**Kick-off: flat twin-piston air cylinder, 2 x 16 mm bore, 40 mm stroke**

Our dealers sell handling components to builders of small assembly machines. They need a flat double-acting air cylinder with two pistons, which pushes or lifts a small tool without a separate guide. We turn and mill precision parts. Plan for 5,000 a year.

**Performance**
- 242 N theoretical thrust out at 0.6 MPa, and at least 160 N back.
- Works at 0.1 to 0.8 MPa; proof pressure 1.2 MPa.
- Carries 6.1 N (0.62 kg) at 500 mm/s and stops it at both ends without outside dampers.
- The user can shorten the retracted end by at least 8 mm with ordinary spanners.
- At full stroke the tool face may shake 0.15 mm each way and roll 0.1 degrees each way.
- 10 million double strokes, indoors, 5 to 60 °C, on air to ISO 8573-1 class 7:4:4.
- The machine guards the moving end. Holding position without air is not required.

**Room**
- 65 mm wide, 22 mm high and 130 mm long when retracted, without fittings. Under 400 g.

**What it must fit**
- Tools: M5 threads in the face and M4 threads from above, both 45 mm apart.
- Machine plates: M4 screws from above, M5 from below or M4 into either side, always 35 mm apart.
- M5 air fittings, usable from either side, so that dealers stock one version.
- 3.8 mm round C-slot proximity switches that sense both ends.

**Money and workshop**
- Works cost below €45.
- Tooling below €20,000, and the main tooling must also serve other stroke lengths.
- The assembly bench has one press, good for 5 kN.

## Design

## What the loads come to

Two 16 mm bores have 402 mm² of area, or 201 mm² each. At 0.6 MPa each gives 121 N, so the pair is rated at 242 N. At 0.8 MPa the rating is 322 N.

With about 0.11 kg of moving parts, a stop takes (0.62 + 0.11) × 0.5² / 2 = 0.09 J, with the air still pushing. At 0.8 MPa that push adds up to 0.32 J per mm of squeeze. I design the rubber for 0.15 J and the return stop for 1,300 N, or 650 N per rod.

## Fitting two bores into 22 mm of height

The pistons lie side by side, 25 mm apart. Both rods bolt to one yoke, so they stop it turning and serve as the guide.

| Choice | Taken | Alternatives, and why they lose |
|---|---|---|
| Barrel | Pistons run in the aluminium body | Liners with 1 mm walls raise the body from 20 to 22 mm, the whole allowance, and add two pieces. A die casting needs tooling for each stroke length. |
| Rod | 8 mm | 10 mm returns only 2 × (201 − 78.5) × 0.6 = 147 N. 6 mm leaves a 0.35 mm wall around the 5.3 mm screw hole. |
| Guide | Two plain bronze bushes per rod | A ball bush for an 8 mm rod is 15 mm outside, which leaves a 0.5 mm wall in a cover that fits the bore. It also wants a hardened rod. |
| Return stop | One screw between the bores | Screws through both rear covers need sealed threads, and must be set alike or the yoke is racked. An M8 shock absorber leaves 0.5 mm of wall to each bore. |

The body is 58 × 20 × 100 mm. It has 2 mm of metal above each bore and 1.1 mm above the circlip grooves. The switch slots lean 20 degrees, with their round floors towards the bores and 1.7 mm of wall between. A ring magnet on each piston works the switch through that wall.

## Keeping the tool face steady

The bushes are 12 mm long and touch the rod over 23.5 mm. The extended tool face is 69.7 mm ahead of the front contact. With 0.03 mm of rod clearance, the shake is 0.015 + 69.7 × 0.03 / 23.5 = 0.10 mm each way. A single bush would allow 0.20 mm, unless the piston's ring did the guiding in the barrel. Roll is 0.03 / 25 rad, or 0.07 degrees each way.

The bushes sit in a long front cover pressed into the barrel, so the barrel itself aligns them. The press closes the bushes slightly, so they are sized afterwards with a mandrel. I estimate 3.5 kN for the press, still to be tested.

The yoke's rod seats have 0.13 mm of play. Each rod finds its own bushes before its screw is tightened.

The M5 yoke screw at 3.5 N m pulls 3.5 / (0.2 × 0.005) = 3,500 N. The rod's thread starts 6 mm deep, which gives the screw 9 mm to stretch over. I expect 2,500 N to remain after settling, against a load of 650 N.

## Stopping 0.09 J in rubber

Going out, a nitrile buffer ahead of each piston meets the front cover. Coming back, a nitrile pad in the yoke meets the head of the adjusting screw. The screw lies midway between the rods and in their plane, so the blow does not tilt the yoke. With the screw home, a second pair of buffers, behind the pistons, stands 0.5 mm off the rear covers. It touches on a hard return, and catches the pistons if the screw is removed.

The pad's free part holds about 400 mm³ in a 13 mm recess, which it would fill at 33 % squeeze. The recess leaves rims of 2.5 mm above and below. With a section modulus of about 109 mm³ there, 1,300 × 25 / 4 / 109 gives 75 MPa.

The M4 screw carries 1,300 / 8.78 = 148 MPa. Set 10 mm out, it still has 6.5 mm in the body.

With the screw home, its head stands 9.5 mm off the body. Two ordinary 7 mm spanners, each about 4 mm thick, take 8 mm of that, one on the hexagon and one on the lock nut. A yoke 4 mm closer would leave 5.5 mm, enough only for thin ones. The jaws are about 16 mm wide, and the rods leave 25 − 8 = 17 mm between them.

## Air from either side

One 2.5 mm cross drilling joins both rear chambers, and another joins both rod-side chambers. Each ends in an M5 port on both sides, and two set screws close the spare pair. At 500 mm/s the air in a drilling moves at 402 × 500 / 4.9 mm/s, about 41 m/s.

No piston seal crosses a drilling in service. At assembly the seals pass the rear one through a 16.6 mm widening. The hoses and switch leads stay on the fixed body, and none of them moves with the yoke.

## How each piece is made

| Piece | Material | Process and what it asks |
|---|---|---|
| Body | aluminium 6063-T6 | Extruded with bores and slots, sawn, machined, honed, anodised. One constant section serves all strokes. |
| Yoke plate | aluminium 6061-T6 | Milled from a slice of flat bar, anodised |
| Piston rods | stainless 303 | Turned, flats milled, centreless ground |
| Pistons, magnet supports | aluminium 6061-T6 | Turned; running diameters in one chucking |
| Front covers | aluminium 6061-T6 | Turned and left bare for the press fit |
| Rear covers | aluminium 6061-T6 | Turned, anodised |
| Adjusting screw | stainless 303 | Turned, hexagon milled |
| Guide rings | acetal | Injection moulded |
| Buffers, stop pad | nitrile rubber | Compression moulded; undercuts stretch off the tool |

The bushes, magnets, seals, O-rings, DIN 472 circlips, yoke screws, lock nut and port plugs are bought.

## Assembly and service

1. Fit bushes and seals to the front covers, press the covers in from the front, size the bushes and fit the circlips.
2. Build each piston on its rod. Push both in from the rear through a sleeve that shields the seals from the grooves and the airway.
3. Fit the rear covers and their circlips, then the port plugs and the stop screw with its nut.
4. Set the yoke on the rods, retract it and tighten its screws while a 7 mm spanner holds the rod flats.

For new piston seals, the yoke and rear covers come off and the rods leave rearwards. The front covers stay pressed in.

## Check against the brief

| Target | Verdict |
|---|---|
| 242 N out, 160 N back | Met as theoretical thrust: 242 N and 181 N |
| 0.1 to 0.8 MPa | Seal friction at 0.1 MPa to be tested |
| Proof 1.2 MPa | To be tested. The thinnest pressed wall, 1.18 mm beside a slot, sees about 1.2 × 17 / (2 × 1.18) = 9 MPa |
| 0.62 kg at 500 mm/s | Not shown: 0.09 J of motion against 0.15 J designed. The rubber's squeeze must be worked out with the air's push included, then tested |
| Adjustment 8 mm, ordinary spanners | Travel met: 10 mm. Two ordinary 7 mm spanners take 8 mm of the 9.5 mm between the screw's head and the body, but their jaws have only about 1 mm to spare between the rods; measure common spanners before release |
| Shake 0.15 mm, roll 0.1° | Met when new at 0.03 mm of rod clearance: 0.10 mm and 0.07° at full stroke. The limits allow 0.043 mm, which the tolerances must keep; wear to be tested |
| 65 × 22 × 130 mm | Met: 58 × 20 × 120 mm, or 130 mm long with the stop 10 mm out |
| 400 g | Met: 346 g |
| 10 million double strokes | To be tested |
| 5 to 60 °C, class 7:4:4 air | Nitrile suits the range; wear on this air to be tested |
| Tool, plate, port and switch fits | Threads, pitches and slots met: 45 mm on the yoke, 35 mm on the body, 4.1 mm slots for 3.8 mm switches; sensing through the wall to be tested |
| Press 5 kN | 3.5 kN estimated; to be tested |
| €45 works cost | Not costed; quotes for 5,000 a year are needed. The linerless extrusion, plain bushes and standard bought parts serve it |
| €20,000 tooling | Not costed; the die and three moulds must be priced. One extrusion section for all strokes serves it |

Open points and limits of use:
- The yoke's rims are thin, and their fatigue life is still to be tested. The 75 MPa leaves out the notches around the pad, which must be worked in first.
- The M4 tool holes cross the M5 ones, so the M5 threads are broken 3 mm below the face. A safe torque for tool screws is still to be set.
- Nothing ends the adjusting screw's travel. It leaves its thread 6.5 mm beyond the rated 10 mm. It needs a mark or catch at 10 mm, which isn't in the model yet.
- The barrel's thin anodising suits only rubber and acetal, so no metal may slide on it.
- Without air, only friction holds the yoke. The gap behind it closes with up to 241 N and relies on the machine's guard.

design.py (build123d, millimetres) builds the pieces and their assembly, and ends with product, the parts list, where each made piece names the folder of its shop programs. Its other words: bodies: what moves as one, the first standing still; joins: how the copies of a body hold; joints: a tree, each at 0 in the pose drawn; after: joints that move first; holds_by: the pair that keeps a setting, or hand, or load; flexible: thin and springy; stops: copies that meet at the end of a range; cables: drawn only; order: each copy with the way it comes from, and how far; show: about six seconds of the product at work; stands: false if it is held, hung or bolted down; mounted: what a wall, door or bench holds; part_of: the larger machine; carries: the load of its use; yearly: how many are made in a year; spec: the ratings, loads, sizes and flows of such a product; drives: what moves each axis; tools: tool points with their payload.

FILE: design.py
"""Flat twin-piston air cylinder: two bores of 16 mm, 40 mm stroke, plain bearings, adjustable return stop."""

import math

from build123d import *


# Ratings
BORE = 16
STROKE = 40
ADJUST = 10  # travel of the return stop
WORK_MPA, MOST_MPA = 0.6, 0.8
PROOF_MPA = 1.2
PAYLOAD_N = 6.1
IMPACT_N = 1300  # design load of the return stop
SPEED = 500  # mm/s; with the payload that is 0.09 J, and each end's rubber takes 0.15 J

# Threads and drills
PITCH = {4: 0.7, 5: 0.8}
POINT = 140  # point angle of the drills
EDGE = 0.1  # broken edges
LEAD = 0.3  # lead-in chamfers

# Body section
BODY_W, BODY_H, BODY_L = 58, 20, 100
CROWN_W, CROWN_DROP, BODY_R = 3, 0.3, 0.2  # top and bottom fall away towards the sides
ROD_PITCH = 25
SLOT_X, SLOT_Z, SLOT_LEAN = 21.3, 7.75, 20  # C-slot for 3.8 mm round proximity switches, not for the 4 mm kind: centre of its floor, which faces the bore
SLOT_W, SLOT_MOUTH, SLOT_LIP, SLOT_R = 4.1, 3.2, 0.9, 0.2

# Cover seats
SEAT_D = 17
CLIP_GROOVE_D, CLIP_GROOVE_W, CLIP_EDGE = 17.8, 1.1, 2  # groove for a DIN 472 circlip 17 x 1
RAMP_ANGLE = 20  # ISO 3601-2 lead-in at the mouth, out of the circlip groove and into the barrel
FRONT_STEP_D = 16.4  # inner edge of the step that the front cover is pressed against
AIR_ROOM_D, AIR_ROOM_L = 16.6, 3  # the rear airway opens here, so that the piston seal passes clear of its edges
COVER_FLOAT = 0.2  # the air holds each rear cover against its circlip, this far off the step of its seat

# Mounting holes
MOUNT_Y, MOUNT_PITCH = 31, 35
MOUNT_BORE, MOUNT_BORE_DEPTH, MOUNT_EDGE = 8, 4.4, 0.2  # for ISO 4762 M4 cap screws
BASE_M, BASE_DEPTH = 5, 8  # the same holes are tapped from below
SIDE_M, SIDE_DEPTH = 4, 5  # tapped holes in both sides

# Air
PORT_M, PORT_DEPTH = 5, 5.2  # M5 ports for push-in fittings with a 4 mm stud and a hexagon up to 9
PORT_FACE_D, PORT_FACE_DEPTH = 11, 0.2  # their sealing faces
FRONT_PORT_Y = 39
AIRWAY_D = 2.5  # cross drillings through both bores
PLUG_L, PLUG_TIP, PLUG_AF, PLUG_SOCKET = 4, 3.5, 2.5, 1.5  # ISO 4026 M5 x 4, set flush in thread sealant to close the spare ports

# Yoke plate
YOKE_W, YOKE_H, YOKE_T, YOKE_R = 56, 18, 10, 0.5
YOKE_GAP = 10  # leaves 9.5 between the adjusting screw's head and the body, for two ordinary 7 mm spanners
TOOL_PITCH = 45
TOOL_M, TOOL_DEPTH = 5, 5  # tool holes in the face; they end in the upright holes
TOP_M = 4  # upright tool holes; they run right through
HEAD_BORE, HEAD_BORE_DEPTH, HEAD_EDGE = 9, 4, 0.2
SCREW_HOLE = 5.3
ROD_SEAT_D, ROD_SEAT_DEPTH = 8.1, 3  # the play lets each rod find its bushes before its screw is tightened
VENT_Z, VENT_D = 3.5, 1  # lets the air out from under the stop pad
RECESS_D, RECESS_DEPTH, RECESS_R = 13, 5.5, 0.5  # takes the adjusting screw's head, and lets the stop pad bulge; the rims above and below it carry the yoke's bending
PAD_SEAT_D, PAD_SEAT_DEPTH, PAD_SEAT_EDGE = 11, 2, 0.2  # in the floor of the recess
BEAD_D, BEAD_W = 12, 1  # undercut that keeps the pad

# Yoke screw: ISO 14580 M5, six-lobe socket T25 to ISO 10664
SCREW_M, SCREW_HEAD_D, SCREW_HEAD_H, SCREW_HEAD_R, SCREW_HEAD_DRAFT = 5, 8.5, 3.65, 0.45, 4
SCREW_L = 16  # 3.5 N m with thread locker gives 3500 N, of which 2500 N stay after settling
LOBE_A, LOBE_B, LOBE_R, LOBE_DEPTH, LOBE_POINT = 4.5, 3.25, 0.46, 1.5, 0.9

# Return stop, midway between the rods and in their plane, so that its blow bends neither them nor their joints
PAD_GRIP, PAD_OUT, PAD_NOSE_D = 0.3, 4.5, 10  # 90 Shore A
STOP_M, STOP_L, STOP_AF, STOP_HEX_H = 4, 24, 7, 2  # the hexagon takes the same spanner as the lock nut
STOP_HEAD_D, STOP_HEAD_H = 12, 1.5  # flat head that covers the squeezed pad
STOP_TIP, STOP_RUN_OUT = 0.5, 5.1  # chamfer at the thread's start, and plain shank at its end
STOP_DEPTH = 18
NUT_H = 2  # ISO 4035 M4, tightened to 1.5 N m

# Guide
ROD_D, ROD_PLAY = 8, 0.03  # leaves 0.1 of shake each way at the extended yoke, and 0.07 degrees of roll
ROD_LEAD, ROD_LEAD_ANGLE = 0.8, 15  # passes the rod seal
ROD_FREE_DEPTH, ROD_TAP_DEPTH = 6, 14.5  # the thread begins deep in the rod, so that the yoke screw has 9 mm to stretch over
FLATS_AF, FLATS_L, FLATS_R = 7, 7.5, 3  # spanner flats; they run out in a radius that spares the rod seal
BUSH_D, BUSH_L, BUSH_EDGE, BUSHES = 12, 12, 0.4, 2  # ISO 2795 bushes 8 x 12 x 12, sold oversize for an H7 seat
BUSH_GAP = 0.3  # between the two, so that the inner one can always be pressed flush with the cover

# Covers
COVER_PLAY = 0.1
PILOT_PRESS, PILOT_LEAD = 0.01, 0.8  # the barrel's anodising and the swell from the bushes raise this press fit to about 0.03
FRONT_L, FRONT_HEAD_L, FRONT_RING_AT = 30.5, 7, 3
ROD_HOLE = 8.3
WIPER_D, WIPER_L = 10, 1
ROD_SEAL_D, ROD_SEAL_L = 12, 4
REAR_L, REAR_RING_AT = 4.8, 1
BOSS_D, BOSS_L = 15.5, 1  # of the rear cover; it stands 0.5 behind the piston's buffer
RING_ID, RING_CORD, RING_GROOVE_D, RING_GROOVE_W = 14.5, 1.5, 14.6, 2  # O-ring squeezed 20 %
CLIP_T, CLIP_LUG, CLIP_BACK, CLIP_HOLE, CLIP_GAP = 1, 3.9, 2.1, 1.7, 4.4

# Piston
SPIGOT_D, SPIGOT_PLAY, SPIGOT_L = 6, 0.03, 6.5
PISTON_M, RELIEF_D, RELIEF_W = 5, 3.8, 1.6  # tightened to 1.2 N m with thread locker
PISTON_D, LAND_W = 15.4, 1
PILOT_DEPTH = 4
JOINT_ID, JOINT_CORD, JOINT_D, JOINT_DEPTH = 5.5, 1.5, 8.3, 2  # O-ring between rod and piston, squeezed 22 %
MAGNET_OD, MAGNET_ID, MAGNET_T, MAGNET_PLAY = 15, 11, 3, 0.2  # glued onto a hub that is longer than it, so that the thread's pull passes it by
GUIDE_OD, GUIDE_ID, GUIDE_W, GUIDE_GAP = 15.9, 14, 2.3, 1.2  # split ring
GUIDE_STEP_D, GUIDE_STEP_W = GUIDE_ID, 2.5  # the split ring springs shut on it, and has 0.1 of play in the barrel
SEAL_GROOVE_D, SEAL_GROOVE_W, SEAL_W = 11, 2.9, 2.4
LIP_PRESS = 0.2  # each seal lip stands this far into its mate
FLANGE_T = 1.5  # of the magnet support
NECK_D, NECK_W, BARB_D, BARB_W = 8.5, 0.8, 9.5, 0.5  # collar that a buffer snaps over
BUFFER_D, BUFFER_H, BUFFER_R, BUFFER_ROOM = 14.5, 2.5, 0.3, 0.2  # 90 Shore A
NOTCHES, NOTCH_W, NOTCH_DEPTH = 4, 1.5, 0.5  # let the air under a seated buffer

# Sizes that follow
ROD_XS = (-ROD_PITCH / 2, ROD_PITCH / 2)
TOOL_XS = (-TOOL_PITCH / 2, TOOL_PITCH / 2)
MOUNT_YS = (MOUNT_Y, MOUNT_Y + MOUNT_PITCH)
COVER_SET = CLIP_EDGE + CLIP_T
GROOVE_END = CLIP_EDGE + CLIP_GROOVE_W
FRONT_SEAT_DEPTH, REAR_SEAT_DEPTH = GROOVE_END + FRONT_HEAD_L, COVER_SET + REAR_L + COVER_FLOAT
PORT_YS = (FRONT_PORT_Y, BODY_L - REAR_SEAT_DEPTH - AIR_ROOM_L / 2)  # retract, extend
BUSH_SEAT_AT = FRONT_L - BUSHES * BUSH_L - BUSH_GAP
HUB_D, HUB_L = MAGNET_ID - MAGNET_PLAY, MAGNET_T + MAGNET_PLAY
COLLAR_H = NECK_W + BARB_W
SUPPORT_L = COLLAR_H + FLANGE_T
SEAL_GROOVE_AT = HUB_L + GUIDE_STEP_W + LAND_W
PISTON_BACK = SEAL_GROOVE_AT + SEAL_GROOVE_W + LAND_W
PISTON_L = PISTON_BACK + COLLAR_H

# Places along the rods, retracted; the body's front face is 0
AXIS_Z = BODY_H / 2
YOKE_Y = -YOKE_GAP - YOKE_T
ROD_Y = -YOKE_GAP - ROD_SEAT_DEPTH
FRONT_Y, REAR_Y = GROOVE_END, BODY_L - COVER_SET - REAR_L
FLANGE_Y = FRONT_Y + FRONT_L + STROKE + BUFFER_H
SUPPORT_Y = FLANGE_Y - COLLAR_H
PISTON_Y = SUPPORT_Y + SUPPORT_L
PAD_Y = -YOKE_GAP - RECESS_DEPTH - PAD_SEAT_DEPTH
STOP_Y = PAD_Y + PAD_SEAT_DEPTH + PAD_OUT + STOP_HEAD_H + STOP_HEX_H
ROD_SHOULDER = SUPPORT_Y - ROD_Y
ROD_L = ROD_SHOULDER + SUPPORT_L + PISTON_L

ON_END = (Align.CENTER, Align.CENTER, Align.MIN)
HANGING = (Align.CENTER, Align.CENTER, Align.MAX)


def tap_drill(m):
    return m - PITCH[m]


def drill_depth(m, thread):
    """How deep the tap drill's full diameter goes for a blind thread."""
    return thread + 1.5 * PITCH[m]


def point_length(d):
    return d / 2 / math.tan(math.radians(POINT / 2))


def ramp_length(wide, narrow):
    """Of a lead-in between two diameters."""
    return (wide - narrow) / 2 / math.tan(math.radians(RAMP_ANGLE))


def half_section(*corners):
    """The face to revolve about Z, through (diameter, z) corners."""
    with BuildSketch(Plane.XZ) as half:
        with BuildLine():
            Polyline(*[(d / 2, z) for d, z in corners], close=True)
        make_face()
    return half.sketch


def circles(builder, *places):
    """The round edges of a turned piece at these (diameter, z)."""
    return [e for e in builder.edges().filter_by(GeomType.CIRCLE) if any(abs(2 * e.radius - d) + abs(e.arc_center.Z - z) < 1e-4 for d, z in places)]


def blind_thread(m, depth, pointed=True):
    """A blind tapped hole that runs from the origin to -Z."""
    core, floor = tap_drill(m), drill_depth(m, depth)
    with BuildPart() as hole:
        revolve(half_section((0, 0), (m, 0), (m, -depth), (core, -depth), (core, -floor), (0, -floor - pointed * point_length(core))), Axis.Z)
    return hole.part


def counterbore(d, depth, edge):
    """A flat-bottomed hole with a chamfered mouth that runs from the origin to -Z."""
    with BuildPart() as hole:
        revolve(half_section((0, 0), (d + 2 * edge, 0), (d, -edge), (d, -depth), (0, -depth)), Axis.Z)
    return hole.part


def cover_seat(depth, step_d, room=0):
    """From the origin to -Z: mouth, circlip groove, seat, step, room for an airway, and the way into the barrel.
    The O-ring meets a ramp at the mouth and another out of the groove."""
    ramp = ramp_length(CLIP_GROOVE_D, SEAT_D)
    with BuildPart() as seat:
        revolve(half_section((0, 0), (CLIP_GROOVE_D, 0), (SEAT_D, -ramp), (SEAT_D, -CLIP_EDGE), (CLIP_GROOVE_D, -CLIP_EDGE), (CLIP_GROOVE_D, -GROOVE_END),
                             (SEAT_D, -GROOVE_END - ramp), (SEAT_D, -depth), (0, -depth)), Axis.Z)
        with Locations((0, 0, -depth - room)):
            if room:
                Cylinder(step_d / 2, room, align=ON_END)
            Cone(BORE / 2, step_d / 2, ramp_length(step_d, BORE), align=HANGING)
    return seat.part


def body_outline():
    """The outside of the extrusion, about its middle."""
    w, h = BODY_W / 2, BODY_H / 2
    with BuildSketch() as slot:
        with BuildLine():
            CenterArc((0, 0), SLOT_W / 2, 180, 180)
            for side in (-1, 1):
                FilletPolyline((side * SLOT_W / 2, 0), (side * SLOT_W / 2, SLOT_LIP), (side * SLOT_MOUTH / 2, SLOT_LIP), (side * SLOT_MOUTH / 2, SLOT_W), radius=SLOT_R)
            Line((-SLOT_MOUTH / 2, SLOT_W), (SLOT_MOUTH / 2, SLOT_W))
        make_face()
    with BuildSketch() as outline:
        with BuildLine():
            Line((0, h), (w - CROWN_W, h))
            TangentArc((w - CROWN_W, h), (w, h - CROWN_DROP), tangent=(1, 0))
            Line((w, h - CROWN_DROP), (w, 0))
            mirror(about=Plane.XZ)
            mirror(about=Plane.YZ)
        make_face()
        fillet([v for v in outline.vertices() if abs(abs(v.X) - w) < 1e-6 and abs(v.Y) > 1], BODY_R)
        with Locations(*[Location((side * SLOT_X, SLOT_Z, 0), (0, 0, -side * SLOT_LEAN)) for side in (-1, 1)]):
            add(slot.sketch, mode=Mode.SUBTRACT)
        fillet([v for v in outline.vertices().group_by(Axis.Y)[-1] if abs(abs(v.X) - SLOT_X) < SLOT_MOUTH], SLOT_R)
    return outline.sketch


def make_body():
    """Origin in the front face, midway between the bores; the bores run along +Y."""
    with BuildPart() as body:
        with BuildSketch(Plane.XZ):
            add(body_outline())
        extrude(amount=-BODY_L)
        chamfer([e for face in body.faces().filter_by(Plane.XZ) for e in face.edges()], EDGE)
        with Locations(*[Location((x, 0, 0), (90, 0, 0)) for x in ROD_XS]):
            Hole(BORE / 2, BODY_L)  # honed to H6 and Ra 0.2 for the piston seals
            add(cover_seat(FRONT_SEAT_DEPTH, FRONT_STEP_D), mode=Mode.SUBTRACT)
        with Locations(*[Location((x, BODY_L, 0), (-90, 0, 0)) for x in ROD_XS]):
            add(cover_seat(REAR_SEAT_DEPTH, AIR_ROOM_D, AIR_ROOM_L), mode=Mode.SUBTRACT)
        with Locations(Rotation(90, 0, 0)):
            add(blind_thread(STOP_M, STOP_DEPTH), mode=Mode.SUBTRACT)
        with Locations(*[(0, y, BODY_H / 2) for y in MOUNT_YS]):
            Hole(tap_drill(BASE_M) / 2, BODY_H)
            add(counterbore(MOUNT_BORE, MOUNT_BORE_DEPTH, MOUNT_EDGE), mode=Mode.SUBTRACT)
        with Locations(*[(0, y, -BODY_H / 2) for y in MOUNT_YS]):
            Cylinder(BASE_M / 2, BASE_DEPTH, align=ON_END, mode=Mode.SUBTRACT)
        for side in (-1, 1):
            with Locations(*[Location((side * BODY_W / 2, y, 0), (0, side * 90, 0)) for y in MOUNT_YS]):
                add(blind_thread(SIDE_M, SIDE_DEPTH), mode=Mode.SUBTRACT)
            with Locations(*[Location((side * BODY_W / 2, y, 0), (0, side * 90, 0)) for y in PORT_YS]):
                Hole(PORT_FACE_D / 2, PORT_FACE_DEPTH)
                with Locations((0, 0, -PORT_FACE_DEPTH)):
                    add(blind_thread(PORT_M, PORT_DEPTH), mode=Mode.SUBTRACT)
        with Locations(*[(0, y, 0) for y in PORT_YS]):
            Cylinder(AIRWAY_D / 2, BODY_W, rotation=(0, 90, 0), mode=Mode.SUBTRACT)
    return body.part


def pad_pocket():
    """Recess, seat and undercut for the stop pad, from the origin to -Z."""
    with BuildPart() as pocket:
        add(counterbore(RECESS_D, RECESS_DEPTH, LEAD))
        fillet(circles(pocket, (RECESS_D, -RECESS_DEPTH)), RECESS_R)
        with Locations((0, 0, -RECESS_DEPTH)):
            add(counterbore(PAD_SEAT_D, PAD_SEAT_DEPTH, PAD_SEAT_EDGE))
        with Locations((0, 0, -RECESS_DEPTH - PAD_SEAT_DEPTH)):
            Cylinder(BEAD_D / 2, BEAD_W, align=ON_END)
    return pocket.part


def make_yoke_plate():
    """Origin in the middle of the tool face; the back lies towards +Y."""
    with BuildPart() as yoke:
        with BuildSketch(Plane.XZ):
            RectangleRounded(YOKE_W, YOKE_H, YOKE_R)
        extrude(amount=-YOKE_T)
        chamfer([e for face in yoke.faces().filter_by(Plane.XZ) for e in face.edges()], EDGE)
        with Locations(*[Location((x, 0, 0), (90, 0, 0)) for x in ROD_XS]):
            Hole(SCREW_HOLE / 2, YOKE_T)
            add(counterbore(HEAD_BORE, HEAD_BORE_DEPTH, HEAD_EDGE), mode=Mode.SUBTRACT)
            with Locations((0, 0, -HEAD_BORE_DEPTH)):
                Cone(SCREW_HOLE / 2, SCREW_HOLE / 2 + HEAD_EDGE, HEAD_EDGE, align=HANGING, mode=Mode.SUBTRACT)  # clears the radius under the head
        with Locations(*[Location((x, YOKE_T, 0), (-90, 0, 0)) for x in ROD_XS]):
            add(counterbore(ROD_SEAT_D, ROD_SEAT_DEPTH, LEAD), mode=Mode.SUBTRACT)
        with Locations(Location((0, YOKE_T, 0), (-90, 0, 0))):
            add(pad_pocket(), mode=Mode.SUBTRACT)
        with Locations(Location((0, PAD_Y - YOKE_Y, VENT_Z), (-90, 0, 0))):
            add(counterbore(VENT_D, YOKE_T, LEAD), mode=Mode.SUBTRACT)
        with Locations(*[Location((x, 0, 0), (90, 0, 0)) for x in TOOL_XS]):
            add(blind_thread(TOOL_M, TOOL_DEPTH, pointed=False), mode=Mode.SUBTRACT)
        with Locations(*[(x, YOKE_T / 2, YOKE_H / 2) for x in TOOL_XS]):
            Hole(TOP_M / 2, YOKE_H)
    return yoke.part


def make_piston_rod():
    """Front end on z = 0."""
    d, spigot, thread_at = ROD_D - ROD_PLAY, SPIGOT_D - SPIGOT_PLAY, ROD_SHOULDER + SPIGOT_L
    nose = d - 2 * ROD_LEAD * math.tan(math.radians(ROD_LEAD_ANGLE))
    with BuildPart() as rod:
        revolve(half_section((0, 0), (nose, 0), (d, ROD_LEAD), (d, ROD_SHOULDER), (spigot, ROD_SHOULDER), (spigot, thread_at), (RELIEF_D, thread_at),
                             (RELIEF_D, thread_at + RELIEF_W), (PISTON_M, thread_at + RELIEF_W), (PISTON_M, ROD_L), (0, ROD_L)), Axis.Z)
        chamfer(circles(rod, (spigot, thread_at)), LEAD)
        chamfer(circles(rod, (PISTON_M, ROD_L)), (PISTON_M - RELIEF_D) / 2)
        with Locations(Rotation(180, 0, 0)):
            add(blind_thread(SCREW_M, ROD_TAP_DEPTH), mode=Mode.SUBTRACT)
            Hole(SCREW_HOLE / 2, ROD_FREE_DEPTH)
        with BuildSketch(Plane.XZ):
            with GridLocations(FLATS_AF + ROD_D, 0, 2, 1):
                RectangleRounded(ROD_D, 2 * (FLATS_L + FLATS_R), FLATS_R)
        extrude(amount=ROD_D, both=True, mode=Mode.SUBTRACT)
    return rod.part


def make_piston():
    """From z = 0: magnet hub, guide ring step, seal groove, buffer collar."""
    step_end, groove_end = HUB_L + GUIDE_STEP_W, SEAL_GROOVE_AT + SEAL_GROOVE_W
    with BuildPart() as piston:
        revolve(half_section((JOINT_D, 0), (HUB_D, 0), (HUB_D, HUB_L), (GUIDE_STEP_D, HUB_L), (GUIDE_STEP_D, step_end), (PISTON_D, step_end), (PISTON_D, SEAL_GROOVE_AT),
                             (SEAL_GROOVE_D, SEAL_GROOVE_AT), (SEAL_GROOVE_D, groove_end), (PISTON_D, groove_end), (PISTON_D, PISTON_BACK), (NECK_D, PISTON_BACK),
                             (NECK_D, PISTON_BACK + NECK_W), (BARB_D, PISTON_BACK + NECK_W), (BARB_D, PISTON_L), (PISTON_M, PISTON_L), (PISTON_M, PILOT_DEPTH),
                             (SPIGOT_D, PILOT_DEPTH), (SPIGOT_D, JOINT_DEPTH), (JOINT_D, JOINT_DEPTH)), Axis.Z)
        chamfer(circles(piston, (HUB_D, 0), (GUIDE_STEP_D, HUB_L), (PISTON_D, PISTON_BACK), (BARB_D, PISTON_L), (JOINT_D, 0), (SPIGOT_D, JOINT_DEPTH)), LEAD)
    return piston.part


def make_magnet_support():
    """From z = 0, which bears on the rod's shoulder: buffer collar, flange."""
    with BuildPart() as support:
        revolve(half_section((SPIGOT_D, 0), (BARB_D, 0), (BARB_D, BARB_W), (NECK_D, BARB_W), (NECK_D, COLLAR_H), (BUFFER_D, COLLAR_H), (BUFFER_D, SUPPORT_L),
                             (SPIGOT_D, SUPPORT_L)), Axis.Z)
        chamfer(circles(support, (BARB_D, 0), (SPIGOT_D, 0)), LEAD)
    return support.part


def make_front_cover():
    """Outer face on z = 0. The head holds both seals; the long pilot is pressed into the barrel and fixes the bushes there."""
    head, pilot, ring_end, seal_end = SEAT_D - COVER_PLAY, BORE + PILOT_PRESS, FRONT_RING_AT + RING_GROOVE_W, WIPER_L + ROD_SEAL_L
    nose = pilot - 2 * PILOT_LEAD * math.tan(math.radians(RAMP_ANGLE))
    with BuildPart() as cover:
        revolve(half_section((WIPER_D, 0), (head, 0), (head, FRONT_RING_AT), (RING_GROOVE_D, FRONT_RING_AT), (RING_GROOVE_D, ring_end), (head, ring_end),
                             (head, FRONT_HEAD_L), (pilot, FRONT_HEAD_L), (pilot, FRONT_L - PILOT_LEAD), (nose, FRONT_L), (BUSH_D, FRONT_L), (BUSH_D, BUSH_SEAT_AT),
                             (ROD_HOLE, BUSH_SEAT_AT), (ROD_HOLE, seal_end), (ROD_SEAL_D, seal_end), (ROD_SEAL_D, WIPER_L), (WIPER_D, WIPER_L)), Axis.Z)
        chamfer(circles(cover, (BUSH_D, FRONT_L), (WIPER_D, 0)), LEAD)
    return cover.part


def make_rear_cover():
    """Shoulder on z = 0; the boss points into the barrel."""
    d, ring_end = SEAT_D - COVER_PLAY, REAR_RING_AT + RING_GROOVE_W
    with BuildPart() as cover:
        revolve(half_section((0, -BOSS_L), (BOSS_D, -BOSS_L), (BOSS_D, 0), (d, 0), (d, REAR_RING_AT), (RING_GROOVE_D, REAR_RING_AT), (RING_GROOVE_D, ring_end),
                             (d, ring_end), (d, REAR_L), (0, REAR_L)), Axis.Z)
        chamfer(circles(cover, (BOSS_D, -BOSS_L)), LEAD)
    return cover.part


def make_guide_ring():
    with BuildPart() as ring:
        with BuildSketch():
            Circle(GUIDE_OD / 2)
            Circle(GUIDE_ID / 2, mode=Mode.SUBTRACT)
            Rectangle(GUIDE_GAP, GUIDE_OD, align=(Align.CENTER, Align.MAX), mode=Mode.SUBTRACT)
        extrude(amount=GUIDE_W)
    return ring.part


def make_buffer():
    """Seated face on z = 0; the bead lies in the collar's neck."""
    mouth = BARB_D + BUFFER_ROOM
    with BuildPart() as buffer:
        revolve(half_section((NECK_D, 0), (BUFFER_D, 0), (BUFFER_D, BUFFER_H), (mouth, BUFFER_H), (mouth, NECK_W), (NECK_D, NECK_W)), Axis.Z)
        fillet(circles(buffer, (BUFFER_D, BUFFER_H), (mouth, BUFFER_H)), BUFFER_R)
        with Locations((0, 0, BUFFER_H - NOTCH_DEPTH)):
            with PolarLocations(mouth / 2, NOTCHES):
                Box(BUFFER_D / 2, NOTCH_W, BUFFER_H, align=ON_END, mode=Mode.SUBTRACT)
    return buffer.part


def make_stop_pad():
    """Foot on z = 0, with the bead that snaps into the yoke; the nose stands free in the recess."""
    top = PAD_SEAT_DEPTH + PAD_OUT
    with BuildPart() as pad:
        revolve(half_section((0, 0), (BEAD_D, 0), (BEAD_D, BEAD_W), (PAD_SEAT_D + PAD_GRIP, BEAD_W), (PAD_SEAT_D + PAD_GRIP, PAD_SEAT_DEPTH), (PAD_NOSE_D, top), (0, top)), Axis.Z)
        fillet(circles(pad, (PAD_NOSE_D, top)), BUFFER_R)
        chamfer(circles(pad, (BEAD_D, 0)), 2 * LEAD)
    return pad.part


def six_lobes():
    """Outline of the T25 socket: six lobes and the six arcs that touch them."""
    lobe_at, cos30 = LOBE_A / 2 - LOBE_R, math.cos(math.radians(30))
    root = LOBE_B / 2
    flute = (lobe_at**2 + root**2 - 2 * lobe_at * root * cos30 - LOBE_R**2) / (2 * (LOBE_R + lobe_at * cos30 - root))
    spoke = lambda r, angle: Vector(0, r).rotate(Axis.Z, angle)
    touch = lambda a, way: spoke(lobe_at, a) + (spoke(root + flute, a + way * 30) - spoke(lobe_at, a)).normalized() * LOBE_R
    with BuildSketch() as socket:
        with BuildLine():
            for a in range(0, 360, 60):
                ThreePointArc(touch(a, -1), spoke(LOBE_A / 2, a), touch(a, 1))
                ThreePointArc(touch(a, 1), spoke(root, a + 30), touch(a + 60, -1))
        make_face()
    return socket.face()


def make_yoke_screw():
    floor = Pos(0, 0, SCREW_HEAD_H - LOBE_DEPTH) * six_lobes()
    top_d = SCREW_HEAD_D - 2 * SCREW_HEAD_H * math.tan(math.radians(SCREW_HEAD_DRAFT))
    with BuildPart() as screw:
        Cone(SCREW_HEAD_D / 2, top_d / 2, SCREW_HEAD_H, align=ON_END)
        Cylinder(SCREW_M / 2, SCREW_L, align=HANGING)
        fillet(circles(screw, (top_d, SCREW_HEAD_H)), SCREW_HEAD_R)
        chamfer(circles(screw, (SCREW_M, -SCREW_L)), 0.6 * PITCH[SCREW_M])
        extrude(floor, LOBE_DEPTH, dir=(0, 0, 1), mode=Mode.SUBTRACT)
        chamfer(screw.faces().sort_by(Axis.Z)[-1].inner_wires()[0].edges(), EDGE)
        loft([floor, Vertex(0, 0, SCREW_HEAD_H - LOBE_DEPTH - LOBE_POINT)], ruled=True, mode=Mode.SUBTRACT)
    return screw.part


def make_adjusting_screw():
    """The shank hangs from z = 0; above it stand the hexagon and the head that meets the stop pad."""
    with BuildPart() as screw:
        with BuildSketch():
            RegularPolygon(STOP_AF / 2, 6, major_radius=False)
        extrude(amount=STOP_HEX_H)
        with Locations((0, 0, STOP_HEX_H)):
            Cylinder(STOP_HEAD_D / 2, STOP_HEAD_H, align=ON_END)
        Cylinder(STOP_M / 2, STOP_L, align=HANGING)
        chamfer(circles(screw, (STOP_HEAD_D, STOP_HEX_H), (STOP_HEAD_D, STOP_HEX_H + STOP_HEAD_H)), EDGE)
        chamfer(circles(screw, (STOP_M, -STOP_L)), STOP_TIP)
    return screw.part


def make_lock_nut():
    """Its corners are turned off at 30 degrees."""
    corner = STOP_AF / math.cos(math.radians(30))
    drop = (corner - STOP_AF) / 2 * math.tan(math.radians(30))
    with BuildPart() as nut:
        with BuildSketch():
            RegularPolygon(STOP_AF / 2, 6, major_radius=False)
        extrude(amount=NUT_H)
        revolve(half_section((0, 0), (STOP_AF, 0), (corner + 0.01, drop), (corner + 0.01, NUT_H - drop), (STOP_AF - 0.01, NUT_H), (0, NUT_H)), Axis.Z, mode=Mode.INTERSECT)
        Hole(STOP_M / 2)
    return nut.part


def make_port_plug():
    """Top face on z = 0."""
    with BuildPart() as plug:
        Cylinder(PORT_M / 2, PLUG_L, align=HANGING)
        chamfer(circles(plug, (PORT_M, -PLUG_L)), (PORT_M - PLUG_TIP) / 2)
        with BuildSketch():
            RegularPolygon(PLUG_AF / 2, 6, major_radius=False)
        extrude(amount=-PLUG_SOCKET, mode=Mode.SUBTRACT)
    return plug.part


def make_guide_bush():
    with BuildPart() as bush:
        Cylinder(BUSH_D / 2, BUSH_L, align=ON_END)
        Hole(ROD_D / 2)
        chamfer(bush.edges().filter_by(GeomType.CIRCLE), BUSH_EDGE)
    return bush.part


def make_magnet():
    with BuildPart() as magnet:
        Cylinder(MAGNET_OD / 2, MAGNET_T, align=ON_END)
        Hole(MAGNET_ID / 2)
        chamfer(magnet.edges().filter_by(GeomType.CIRCLE), 2 * EDGE)
    return magnet.part


def make_piston_seal():
    """A lip for each direction, with a grease pocket between them; its middle is z = 0."""
    foot, tip, w = SEAL_GROOVE_D - 2 * LIP_PRESS, BORE + 2 * LIP_PRESS, SEAL_W / 2
    waist = (SEAL_GROOVE_D + BORE) / 2
    half = [(foot, 0.7 * w), (SEAL_GROOVE_D + 0.4, w), (waist - 1, w), (waist, 0.7 * w), (waist + 1, w), (BORE - 0.4, w), (tip, 0.75 * w), (tip, 0.5 * w), (BORE - 0.4, 0.1 * w)]
    with BuildPart() as seal:
        revolve(half_section(*half, *[(d, -z) for d, z in reversed(half)]), Axis.Z)
    return seal.part


def make_rod_seal():
    """Heel on z = 0. The wiper points to -z; both lips open to +z, towards the pressure."""
    inner, outer, middle, h = ROD_D - 2 * LIP_PRESS, ROD_SEAL_D + 2 * LIP_PRESS, (ROD_D + ROD_SEAL_D) / 2, ROD_SEAL_L - 0.4
    with BuildPart() as seal:
        revolve(half_section((ROD_D - LIP_PRESS, -WIPER_L), (ROD_D + 0.6, -WIPER_L), (WIPER_D - 0.2, 0), (ROD_SEAL_D - 0.1, 0), (ROD_SEAL_D - 0.1, 0.5 * h), (outer, 0.85 * h),
                             (ROD_SEAL_D - 0.2, h), (middle + 0.8, h), (middle, 0.55 * h), (middle - 0.8, h), (ROD_D + 0.2, h), (inner, 0.85 * h), (ROD_D + 0.3, 0.4 * h),
                             (ROD_D + 0.6, 0)), Axis.Z)
    return seal.part


def make_circlip():
    """As it lies in its groove, from z = 0; the gap is at -y."""
    outer = CLIP_GROOVE_D / 2
    reach, across = outer - CLIP_LUG + CLIP_HOLE, CLIP_GAP / 2 + CLIP_HOLE
    turn = math.asin(across / reach)
    with BuildPart() as ring:
        with BuildSketch() as flat:
            Circle(outer + CLIP_BACK)
            with Locations((0, -0.2 * CLIP_BACK)):
                Circle(outer - 0.8 * CLIP_BACK, mode=Mode.SUBTRACT)
            with Locations(Rotation(0, 0, math.degrees(turn))):
                with Locations((-CLIP_GAP / 4, -outer)):
                    Rectangle(2 * CLIP_HOLE + CLIP_GAP / 2, 2 * CLIP_LUG)
            mirror(about=Plane.YZ)
            Circle(outer, mode=Mode.INTERSECT)
            Rectangle(CLIP_GAP, 2 * outer, align=(Align.CENTER, Align.MAX), mode=Mode.SUBTRACT)
            fillet(flat.vertices(), 0.2 * CLIP_BACK)
            with Locations(*[(side * across, -reach * math.cos(turn)) for side in (-1, 1)]):
                Circle(CLIP_HOLE / 2, mode=Mode.SUBTRACT)
        extrude(amount=CLIP_T)
    return ring.part


def o_ring(bore, cord):
    with BuildPart() as ring:
        Torus((bore + cord) / 2, cord / 2)
    return ring.part


def make_cover_o_ring():
    return o_ring(RING_ID, RING_CORD)


def make_piston_o_ring():
    return o_ring(JOINT_ID, JOINT_CORD)


def rearward(x, y):
    """A place on a line along the rods, with the piece's +z to the rear."""
    return Location((x, y, AXIS_Z), (-90, 0, 0))


def forward(x, y):
    """The same with the piece's +z to the front."""
    return Location((x, y, AXIS_Z), (90, 0, 0))


def in_port(y):
    """A place on the sealing face of a left-hand port."""
    return Location((PORT_FACE_DEPTH - BODY_W / 2, y, AXIS_Z), (0, -90, 0))


if __name__ == "__main__":
    rod, piston, support, magnet, guide_ring = make_piston_rod(), make_piston(), make_magnet_support(), make_magnet(), make_guide_ring()
    front_cover, rear_cover, bush, circlip = make_front_cover(), make_rear_cover(), make_guide_bush(), make_circlip()
    piston_seal, rod_seal, buffer = make_piston_seal(), make_rod_seal(), make_buffer()
    cover_ring, piston_ring = make_cover_o_ring(), make_piston_o_ring()
    screw, plug = make_yoke_screw(), make_port_plug()
    assembly = Compound(children=[
        Location((0, 0, AXIS_Z)) * make_body(),  # Body-1
        *[rearward(x, FRONT_Y) * front_cover for x in ROD_XS],  # Front cover
        *[rearward(x, FRONT_Y + BUSH_SEAT_AT + k * (BUSH_L + BUSH_GAP)) * bush for k in range(BUSHES) for x in ROD_XS],  # Guide bush
        *[rearward(x, FRONT_Y + WIPER_L) * rod_seal for x in ROD_XS],  # Rod seal
        *[rearward(x, REAR_Y) * rear_cover for x in ROD_XS],  # Rear cover
        *[rearward(x, y + RING_GROOVE_W / 2) * cover_ring for y in (FRONT_Y + FRONT_RING_AT, REAR_Y + REAR_RING_AT) for x in ROD_XS],  # Cover O-ring
        *[forward(x, y) * circlip for y in (COVER_SET, BODY_L - COVER_SET + CLIP_T) for x in ROD_XS],  # Circlip
        *[in_port(y) * plug for y in PORT_YS],  # Port plug
        forward(0, STOP_Y) * make_adjusting_screw(),  # Adjusting screw-1
        forward(0, 0) * make_lock_nut(),  # Lock nut-1
        *[rearward(x, ROD_Y) * rod for x in ROD_XS],  # Piston rod
        *[rearward(x, SUPPORT_Y) * support for x in ROD_XS],  # Magnet support
        *[rearward(x, PISTON_Y) * piston for x in ROD_XS],  # Piston
        *[rearward(x, PISTON_Y + HUB_L - MAGNET_T) * magnet for x in ROD_XS],  # Magnet
        *[rearward(x, PISTON_Y + JOINT_DEPTH / 2) * piston_ring for x in ROD_XS],  # Piston O-ring
        *[rearward(x, PISTON_Y + HUB_L + GUIDE_STEP_W - GUIDE_W) * guide_ring for x in ROD_XS],  # Guide ring
        *[rearward(x, PISTON_Y + SEAL_GROOVE_AT + SEAL_GROOVE_W / 2) * piston_seal for x in ROD_XS],  # Piston seal
        *[forward(x, FLANGE_Y) * buffer for x in ROD_XS],  # Buffer
        *[rearward(x, PISTON_Y + PISTON_BACK) * buffer for x in ROD_XS],  # Buffer
        Location((0, YOKE_Y, AXIS_Z)) * make_yoke_plate(),  # Yoke plate-1
        rearward(0, PAD_Y) * make_stop_pad(),  # Stop pad-1
        *[forward(x, YOKE_Y + HEAD_BORE_DEPTH) * screw for x in ROD_XS],  # Yoke screw
    ])


def both(*pieces):
    return [f"{piece}-{k}" for piece in pieces for k in (1, 2)]


def thread(male, m, start, end):
    return {"male": male, "d": m, "pitch": PITCH[m], "from": [0, 0, start], "to": [0, 0, end]}


def put(copies, way, travel):
    return {"put": copies, "from": way, "travel": travel}


FRONT, REAR, LEFT = [0, -1, 0], [0, 1, 0], [-1, 0, 0]
STOP_TURNS = round(360 * ADJUST / PITCH[STOP_M])  # degrees for the stop's whole travel
NUT_SLACK = 180  # degrees that the lock nut backs off, short of where the screw's thread ends
PISTON_AREA = math.pi / 4 * BORE**2

product = {
    "name": "Twin-piston air cylinder, 2 x 16 mm bore, 40 mm stroke",
    "yearly": 5000,
    "pieces": {
        "Body": {"folder": "body", "material": "aluminium 6063-T6", "finish": "anodised aluminium"},
        "Yoke plate": {"folder": "yoke_plate", "material": "aluminium 6061-T6", "finish": "anodised aluminium"},
        "Piston rod": {"folder": "piston_rod", "material": "stainless steel 303", "finish": "stainless steel",
                       "threads": [thread(True, PISTON_M, ROD_SHOULDER + SPIGOT_L + RELIEF_W, ROD_L), thread(False, SCREW_M, ROD_FREE_DEPTH, ROD_TAP_DEPTH)]},
        "Piston": {"folder": "piston", "material": "aluminium 6061-T6", "finish": "aluminium", "threads": [thread(False, PISTON_M, PILOT_DEPTH, PISTON_L)]},
        "Magnet support": {"folder": "magnet_support", "material": "aluminium 6061-T6", "finish": "aluminium"},
        "Front cover": {"folder": "front_cover", "material": "aluminium 6061-T6", "finish": "aluminium"},
        "Rear cover": {"folder": "rear_cover", "material": "aluminium 6061-T6", "finish": "anodised aluminium"},
        "Guide ring": {"folder": "guide_ring", "material": "acetal (POM)", "finish": "white plastic"},
        "Buffer": {"folder": "buffer", "material": "rubber NBR", "finish": "black rubber"},
        "Stop pad": {"folder": "stop_pad", "material": "rubber NBR", "finish": "black rubber"},
        "Adjusting screw": {"folder": "adjusting_screw", "material": "stainless steel 303", "finish": "stainless steel", "threads": [thread(True, STOP_M, -STOP_RUN_OUT, -STOP_L)]},
        "Guide bush": {"bought": "sintered bronze bush 8 x 12 x 12", "material": "sintered bronze SINT-A50, oil-soaked", "finish": "bronze", "grams": 5},
        "Magnet": {"bought": "ring magnet 15 x 11 x 3, magnetised along, plastic-bonded neodymium", "material": "neodymium magnet", "finish": "dark grey plastic", "grams": 1.4},
        "Piston seal": {"bought": "pneumatic piston seal 16 x 11 x 2.4, double-acting, NBR, 12 bar", "material": "rubber NBR", "finish": "black rubber", "grams": 0.3},
        "Rod seal": {"bought": "pneumatic rod seal with wiper 8 x 12 x 4, NBR, 12 bar", "material": "rubber NBR", "finish": "black rubber", "grams": 0.25},
        "Cover O-ring": {"bought": "ORING 14.5x1.5", "material": "rubber NBR"},
        "Piston O-ring": {"bought": "ORING 5.5x1.5", "material": "rubber NBR"},
        "Circlip": {"bought": "bore circlip DIN 472 17 x 1, groove 17.8 x 1.1", "material": "spring steel", "finish": "nickel", "grams": 0.7, "flexible": True},
        "Yoke screw": {"bought": "cheese head screw ISO 14580 M5x16, six-lobe socket T25, stainless A2-70", "material": "stainless steel 304", "finish": "stainless steel",
                       "grams": 3.5, "threads": [thread(True, SCREW_M, 0, -SCREW_L)]},
        "Lock nut": {"bought": "ISO4035 M4", "finish": "nickel"},
        "Port plug": {"bought": "ISO4026 M5x4", "finish": "stainless steel"},
    },
    "bodies": {
        "housing": ["Body-1"],
        "yoke": ["Yoke plate-1", "Stop pad-1", "Buffer-3", "Buffer-4",
                 *both("Yoke screw", "Piston rod", "Magnet support", "Piston", "Magnet", "Piston O-ring", "Guide ring", "Piston seal", "Buffer")],
        "stop": ["Adjusting screw-1"],
        "nut": ["Lock nut-1"],
    },
    "joins": [
        ["Stop pad-1", "Yoke plate-1", "snap"],
        *[[f"Magnet-{k}", f"Piston-{k}", "glue"] for k in (1, 2)],
        *[[f"Port plug-{k}", "Body-1", "glue"] for k in (1, 2)],  # thread sealant that lets go under a key, so that either side can take the fittings
        *[[f"Front cover-{k}", "Body-1", "press"] for k in (1, 2)],
        *[[f"Guide bush-{k + 2 * n}", f"Front cover-{k}", "press"] for k in (1, 2) for n in range(BUSHES)],
        *[[f"Buffer-{k}", f"Magnet support-{k}", "snap"] for k in (1, 2)],
        *[[f"Buffer-{k + 2}", f"Piston-{k}", "snap"] for k in (1, 2)],
        *[[f"Circlip-{k}", "Body-1", "snap"] for k in (1, 2, 3, 4)],
    ],
    "joints": [
        {"name": "stroke", "type": "slide", "on": "housing", "moves": "yoke", "at": [0, 0, AXIS_Z], "axis": FRONT, "range": [0, STROKE]},
        # The stop's range is the rated one: nothing ends it, and the screw leaves its thread 6.5 mm further on
        {"name": "end stop", "type": "screw", "on": "housing", "moves": "stop", "at": [0, 0, AXIS_Z], "axis": FRONT, "pitch": PITCH[STOP_M],
         "range": [0, STOP_TURNS], "after": {"stroke": STROKE, "lock nut": NUT_SLACK}, "holds_by": ["Lock nut-1", "Body-1"]},
        {"name": "lock nut", "type": "screw", "on": "stop", "moves": "nut", "at": [0, 0, AXIS_Z], "axis": FRONT, "pitch": PITCH[STOP_M],
         "range": [-STOP_TURNS, NUT_SLACK], "after": {"stroke": STROKE, "end stop": STOP_TURNS}},
    ],
    "stops": [
        {"joint": "stroke", "at": 0, "between": ["Stop pad-1", "Adjusting screw-1"]},
        {"joint": "stroke", "at": STROKE, "between": ["Buffer-1", "Front cover-1"]},
    ],
    # Both pistons drive. The ratings are those going out; coming back they are 181 N and 241 N
    "drives": [{"joint": "stroke", "by": ["Body-1", "Piston-1"], "rated": 2 * round(PISTON_AREA * WORK_MPA), "peak": 2 * round(PISTON_AREA * MOST_MPA), "speed": SPEED, "brake": False}],
    "tools": [{"on": "Yoke plate-1", "at": [0, YOKE_Y, AXIS_Z], "payload_kg": round(PAYLOAD_N / 9.81, 2)}],
    # Supply: compressed air, 0.1 to 0.8 MPa, from a 5/2 valve outside, at the two M5 ports in the right side. The rear port feeds both pistons and extends
    # the yoke; the front port feeds both rod sides and retracts it. Nothing is electric: proximity switches for the two slots are sold apart.
    "cables": [],
    "order": [
        *[{"group": f"guide {k}", "steps": [
            {"put": [f"Front cover-{k}"]},
            put([f"Guide bush-{k}"], REAR, 30),
            put([f"Guide bush-{k + 2}"], REAR, 18),
            put([f"Rod seal-{k}"], FRONT, 10),
            put([f"Cover O-ring-{k}"], FRONT, 10)]} for k in (1, 2)],
        *[{"group": f"piston {k}", "steps": [
            {"put": [f"Piston-{k}"]},
            put([f"Guide ring-{k}"], FRONT, 10),
            put([f"Magnet-{k}"], FRONT, 10),
            put([f"Piston O-ring-{k}"], FRONT, 10),
            put([f"Magnet support-{k}"], FRONT, 10),
            put([f"Buffer-{k}"], FRONT, 10),
            put([f"Piston rod-{k}"], FRONT, 20),  # a collet holds the piston by its bare lands, a spanner turns the rod
            put([f"Piston seal-{k}"], REAR, 10),
            put([f"Buffer-{k + 2}"], REAR, 10)]} for k in (1, 2)],
        *[{"group": f"cap {k}", "steps": [{"put": [f"Rear cover-{k}"]}, put([f"Cover O-ring-{k + 2}"], REAR, 10)]} for k in (1, 2)],
        {"group": "stop", "steps": [{"put": ["Adjusting screw-1"]}, put(["Lock nut-1"], REAR, 24)]},
        {"group": "plate", "steps": [{"put": ["Yoke plate-1"]}, put(["Stop pad-1"], REAR, 10)]},
        {"put": ["Body-1"]},  # washed, with its barrels and ramps greased
        *[put([f"@guide {k}"], FRONT, 40) for k in (1, 2)],  # pressed home with about 3.5 kN; a polished 8 mm mandrel then sizes both bushes in line
        put(["Circlip-1", "Circlip-2"], FRONT, 10),
        *[put([f"@piston {k}"], REAR, 115) for k in (1, 2)],  # through a sleeve 16.5 x 16.1 that reaches past the airway to the barrel's ramp
        *[put([f"@cap {k}"], REAR, 12) for k in (1, 2)],
        put(["Circlip-3", "Circlip-4"], REAR, 10),
        put(both("Port plug"), LEFT, 10),
        put(["@stop"], FRONT, 24),
        put(["@plate"], FRONT, 10),
        put(both("Yoke screw"), FRONT, 24),  # tightened with the rods retracted and held by their flats
    ],
    "show": [
        {"move": {"stroke": STROKE}, "seconds": 0.6},
        {"move": {"stroke": 0}, "seconds": 0.6},
        {"move": {"stroke": STROKE}, "seconds": 0.6},
        {"move": {"lock nut": NUT_SLACK}, "seconds": 0.3},
        {"move": {"end stop": STOP_TURNS}, "seconds": 1.2},
        {"move": {"lock nut": -STOP_TURNS}, "seconds": 1},
        {"move": {"stroke": ADJUST}, "seconds": 0.6},
        {"move": {"stroke": STROKE}, "seconds": 0.6},
        {"move": {"stroke": ADJUST}, "seconds": 0.6},
    ],
    "carries": [{"on": ["Yoke plate-1"], "newtons": PAYLOAD_N}],
    "stands": False,
    "mounted": ["Body-1"],
    "part_of": "assembly machine",  # its guard covers the gap behind the yoke, which closes with the full return force
    "spec": {
        "size": [BODY_W, BODY_L - YOKE_Y, BODY_H],
        "grams": 346,
        "mates": [["Body-1", "M5"], ["Yoke plate-1", "M5"], ["Yoke plate-1", "M4"]],
        "loads": [{"in": "Body-1", "bar": 10 * PROOF_MPA}, {"on": "Adjusting screw-1", "newtons": IMPACT_N, "way": REAR},
                  {"on": "Yoke plate-1", "newtons": 2 * round(PISTON_AREA * MOST_MPA), "way": REAR, "at": [0, YOKE_Y, AXIS_Z]}],
        "work": [{"drive": "stroke", "by": "fluid", "out": "stroke", "travel": STROKE, "newtons": round(0.7 * 2 * PISTON_AREA * WORK_MPA), "rated": 2 * round(PISTON_AREA * WORK_MPA)}],
        "flows": [
            {"of": "air", "bar": 10 * MOST_MPA, "in": [BODY_W / 2 - 3, PORT_YS[1], AXIS_Z], "out": [ROD_XS[0], PORT_YS[1] - 10, AXIS_Z], "open": {"stroke": STROKE / 2}, "bore": 2},
            {"of": "air", "bar": 10 * MOST_MPA, "in": [BODY_W / 2 - 3, PORT_YS[0], AXIS_Z], "out": [ROD_XS[0], PORT_YS[0] + 10, AXIS_Z + 6], "open": {"stroke": STROKE / 2}, "bore": 2},
        ],
    },
}
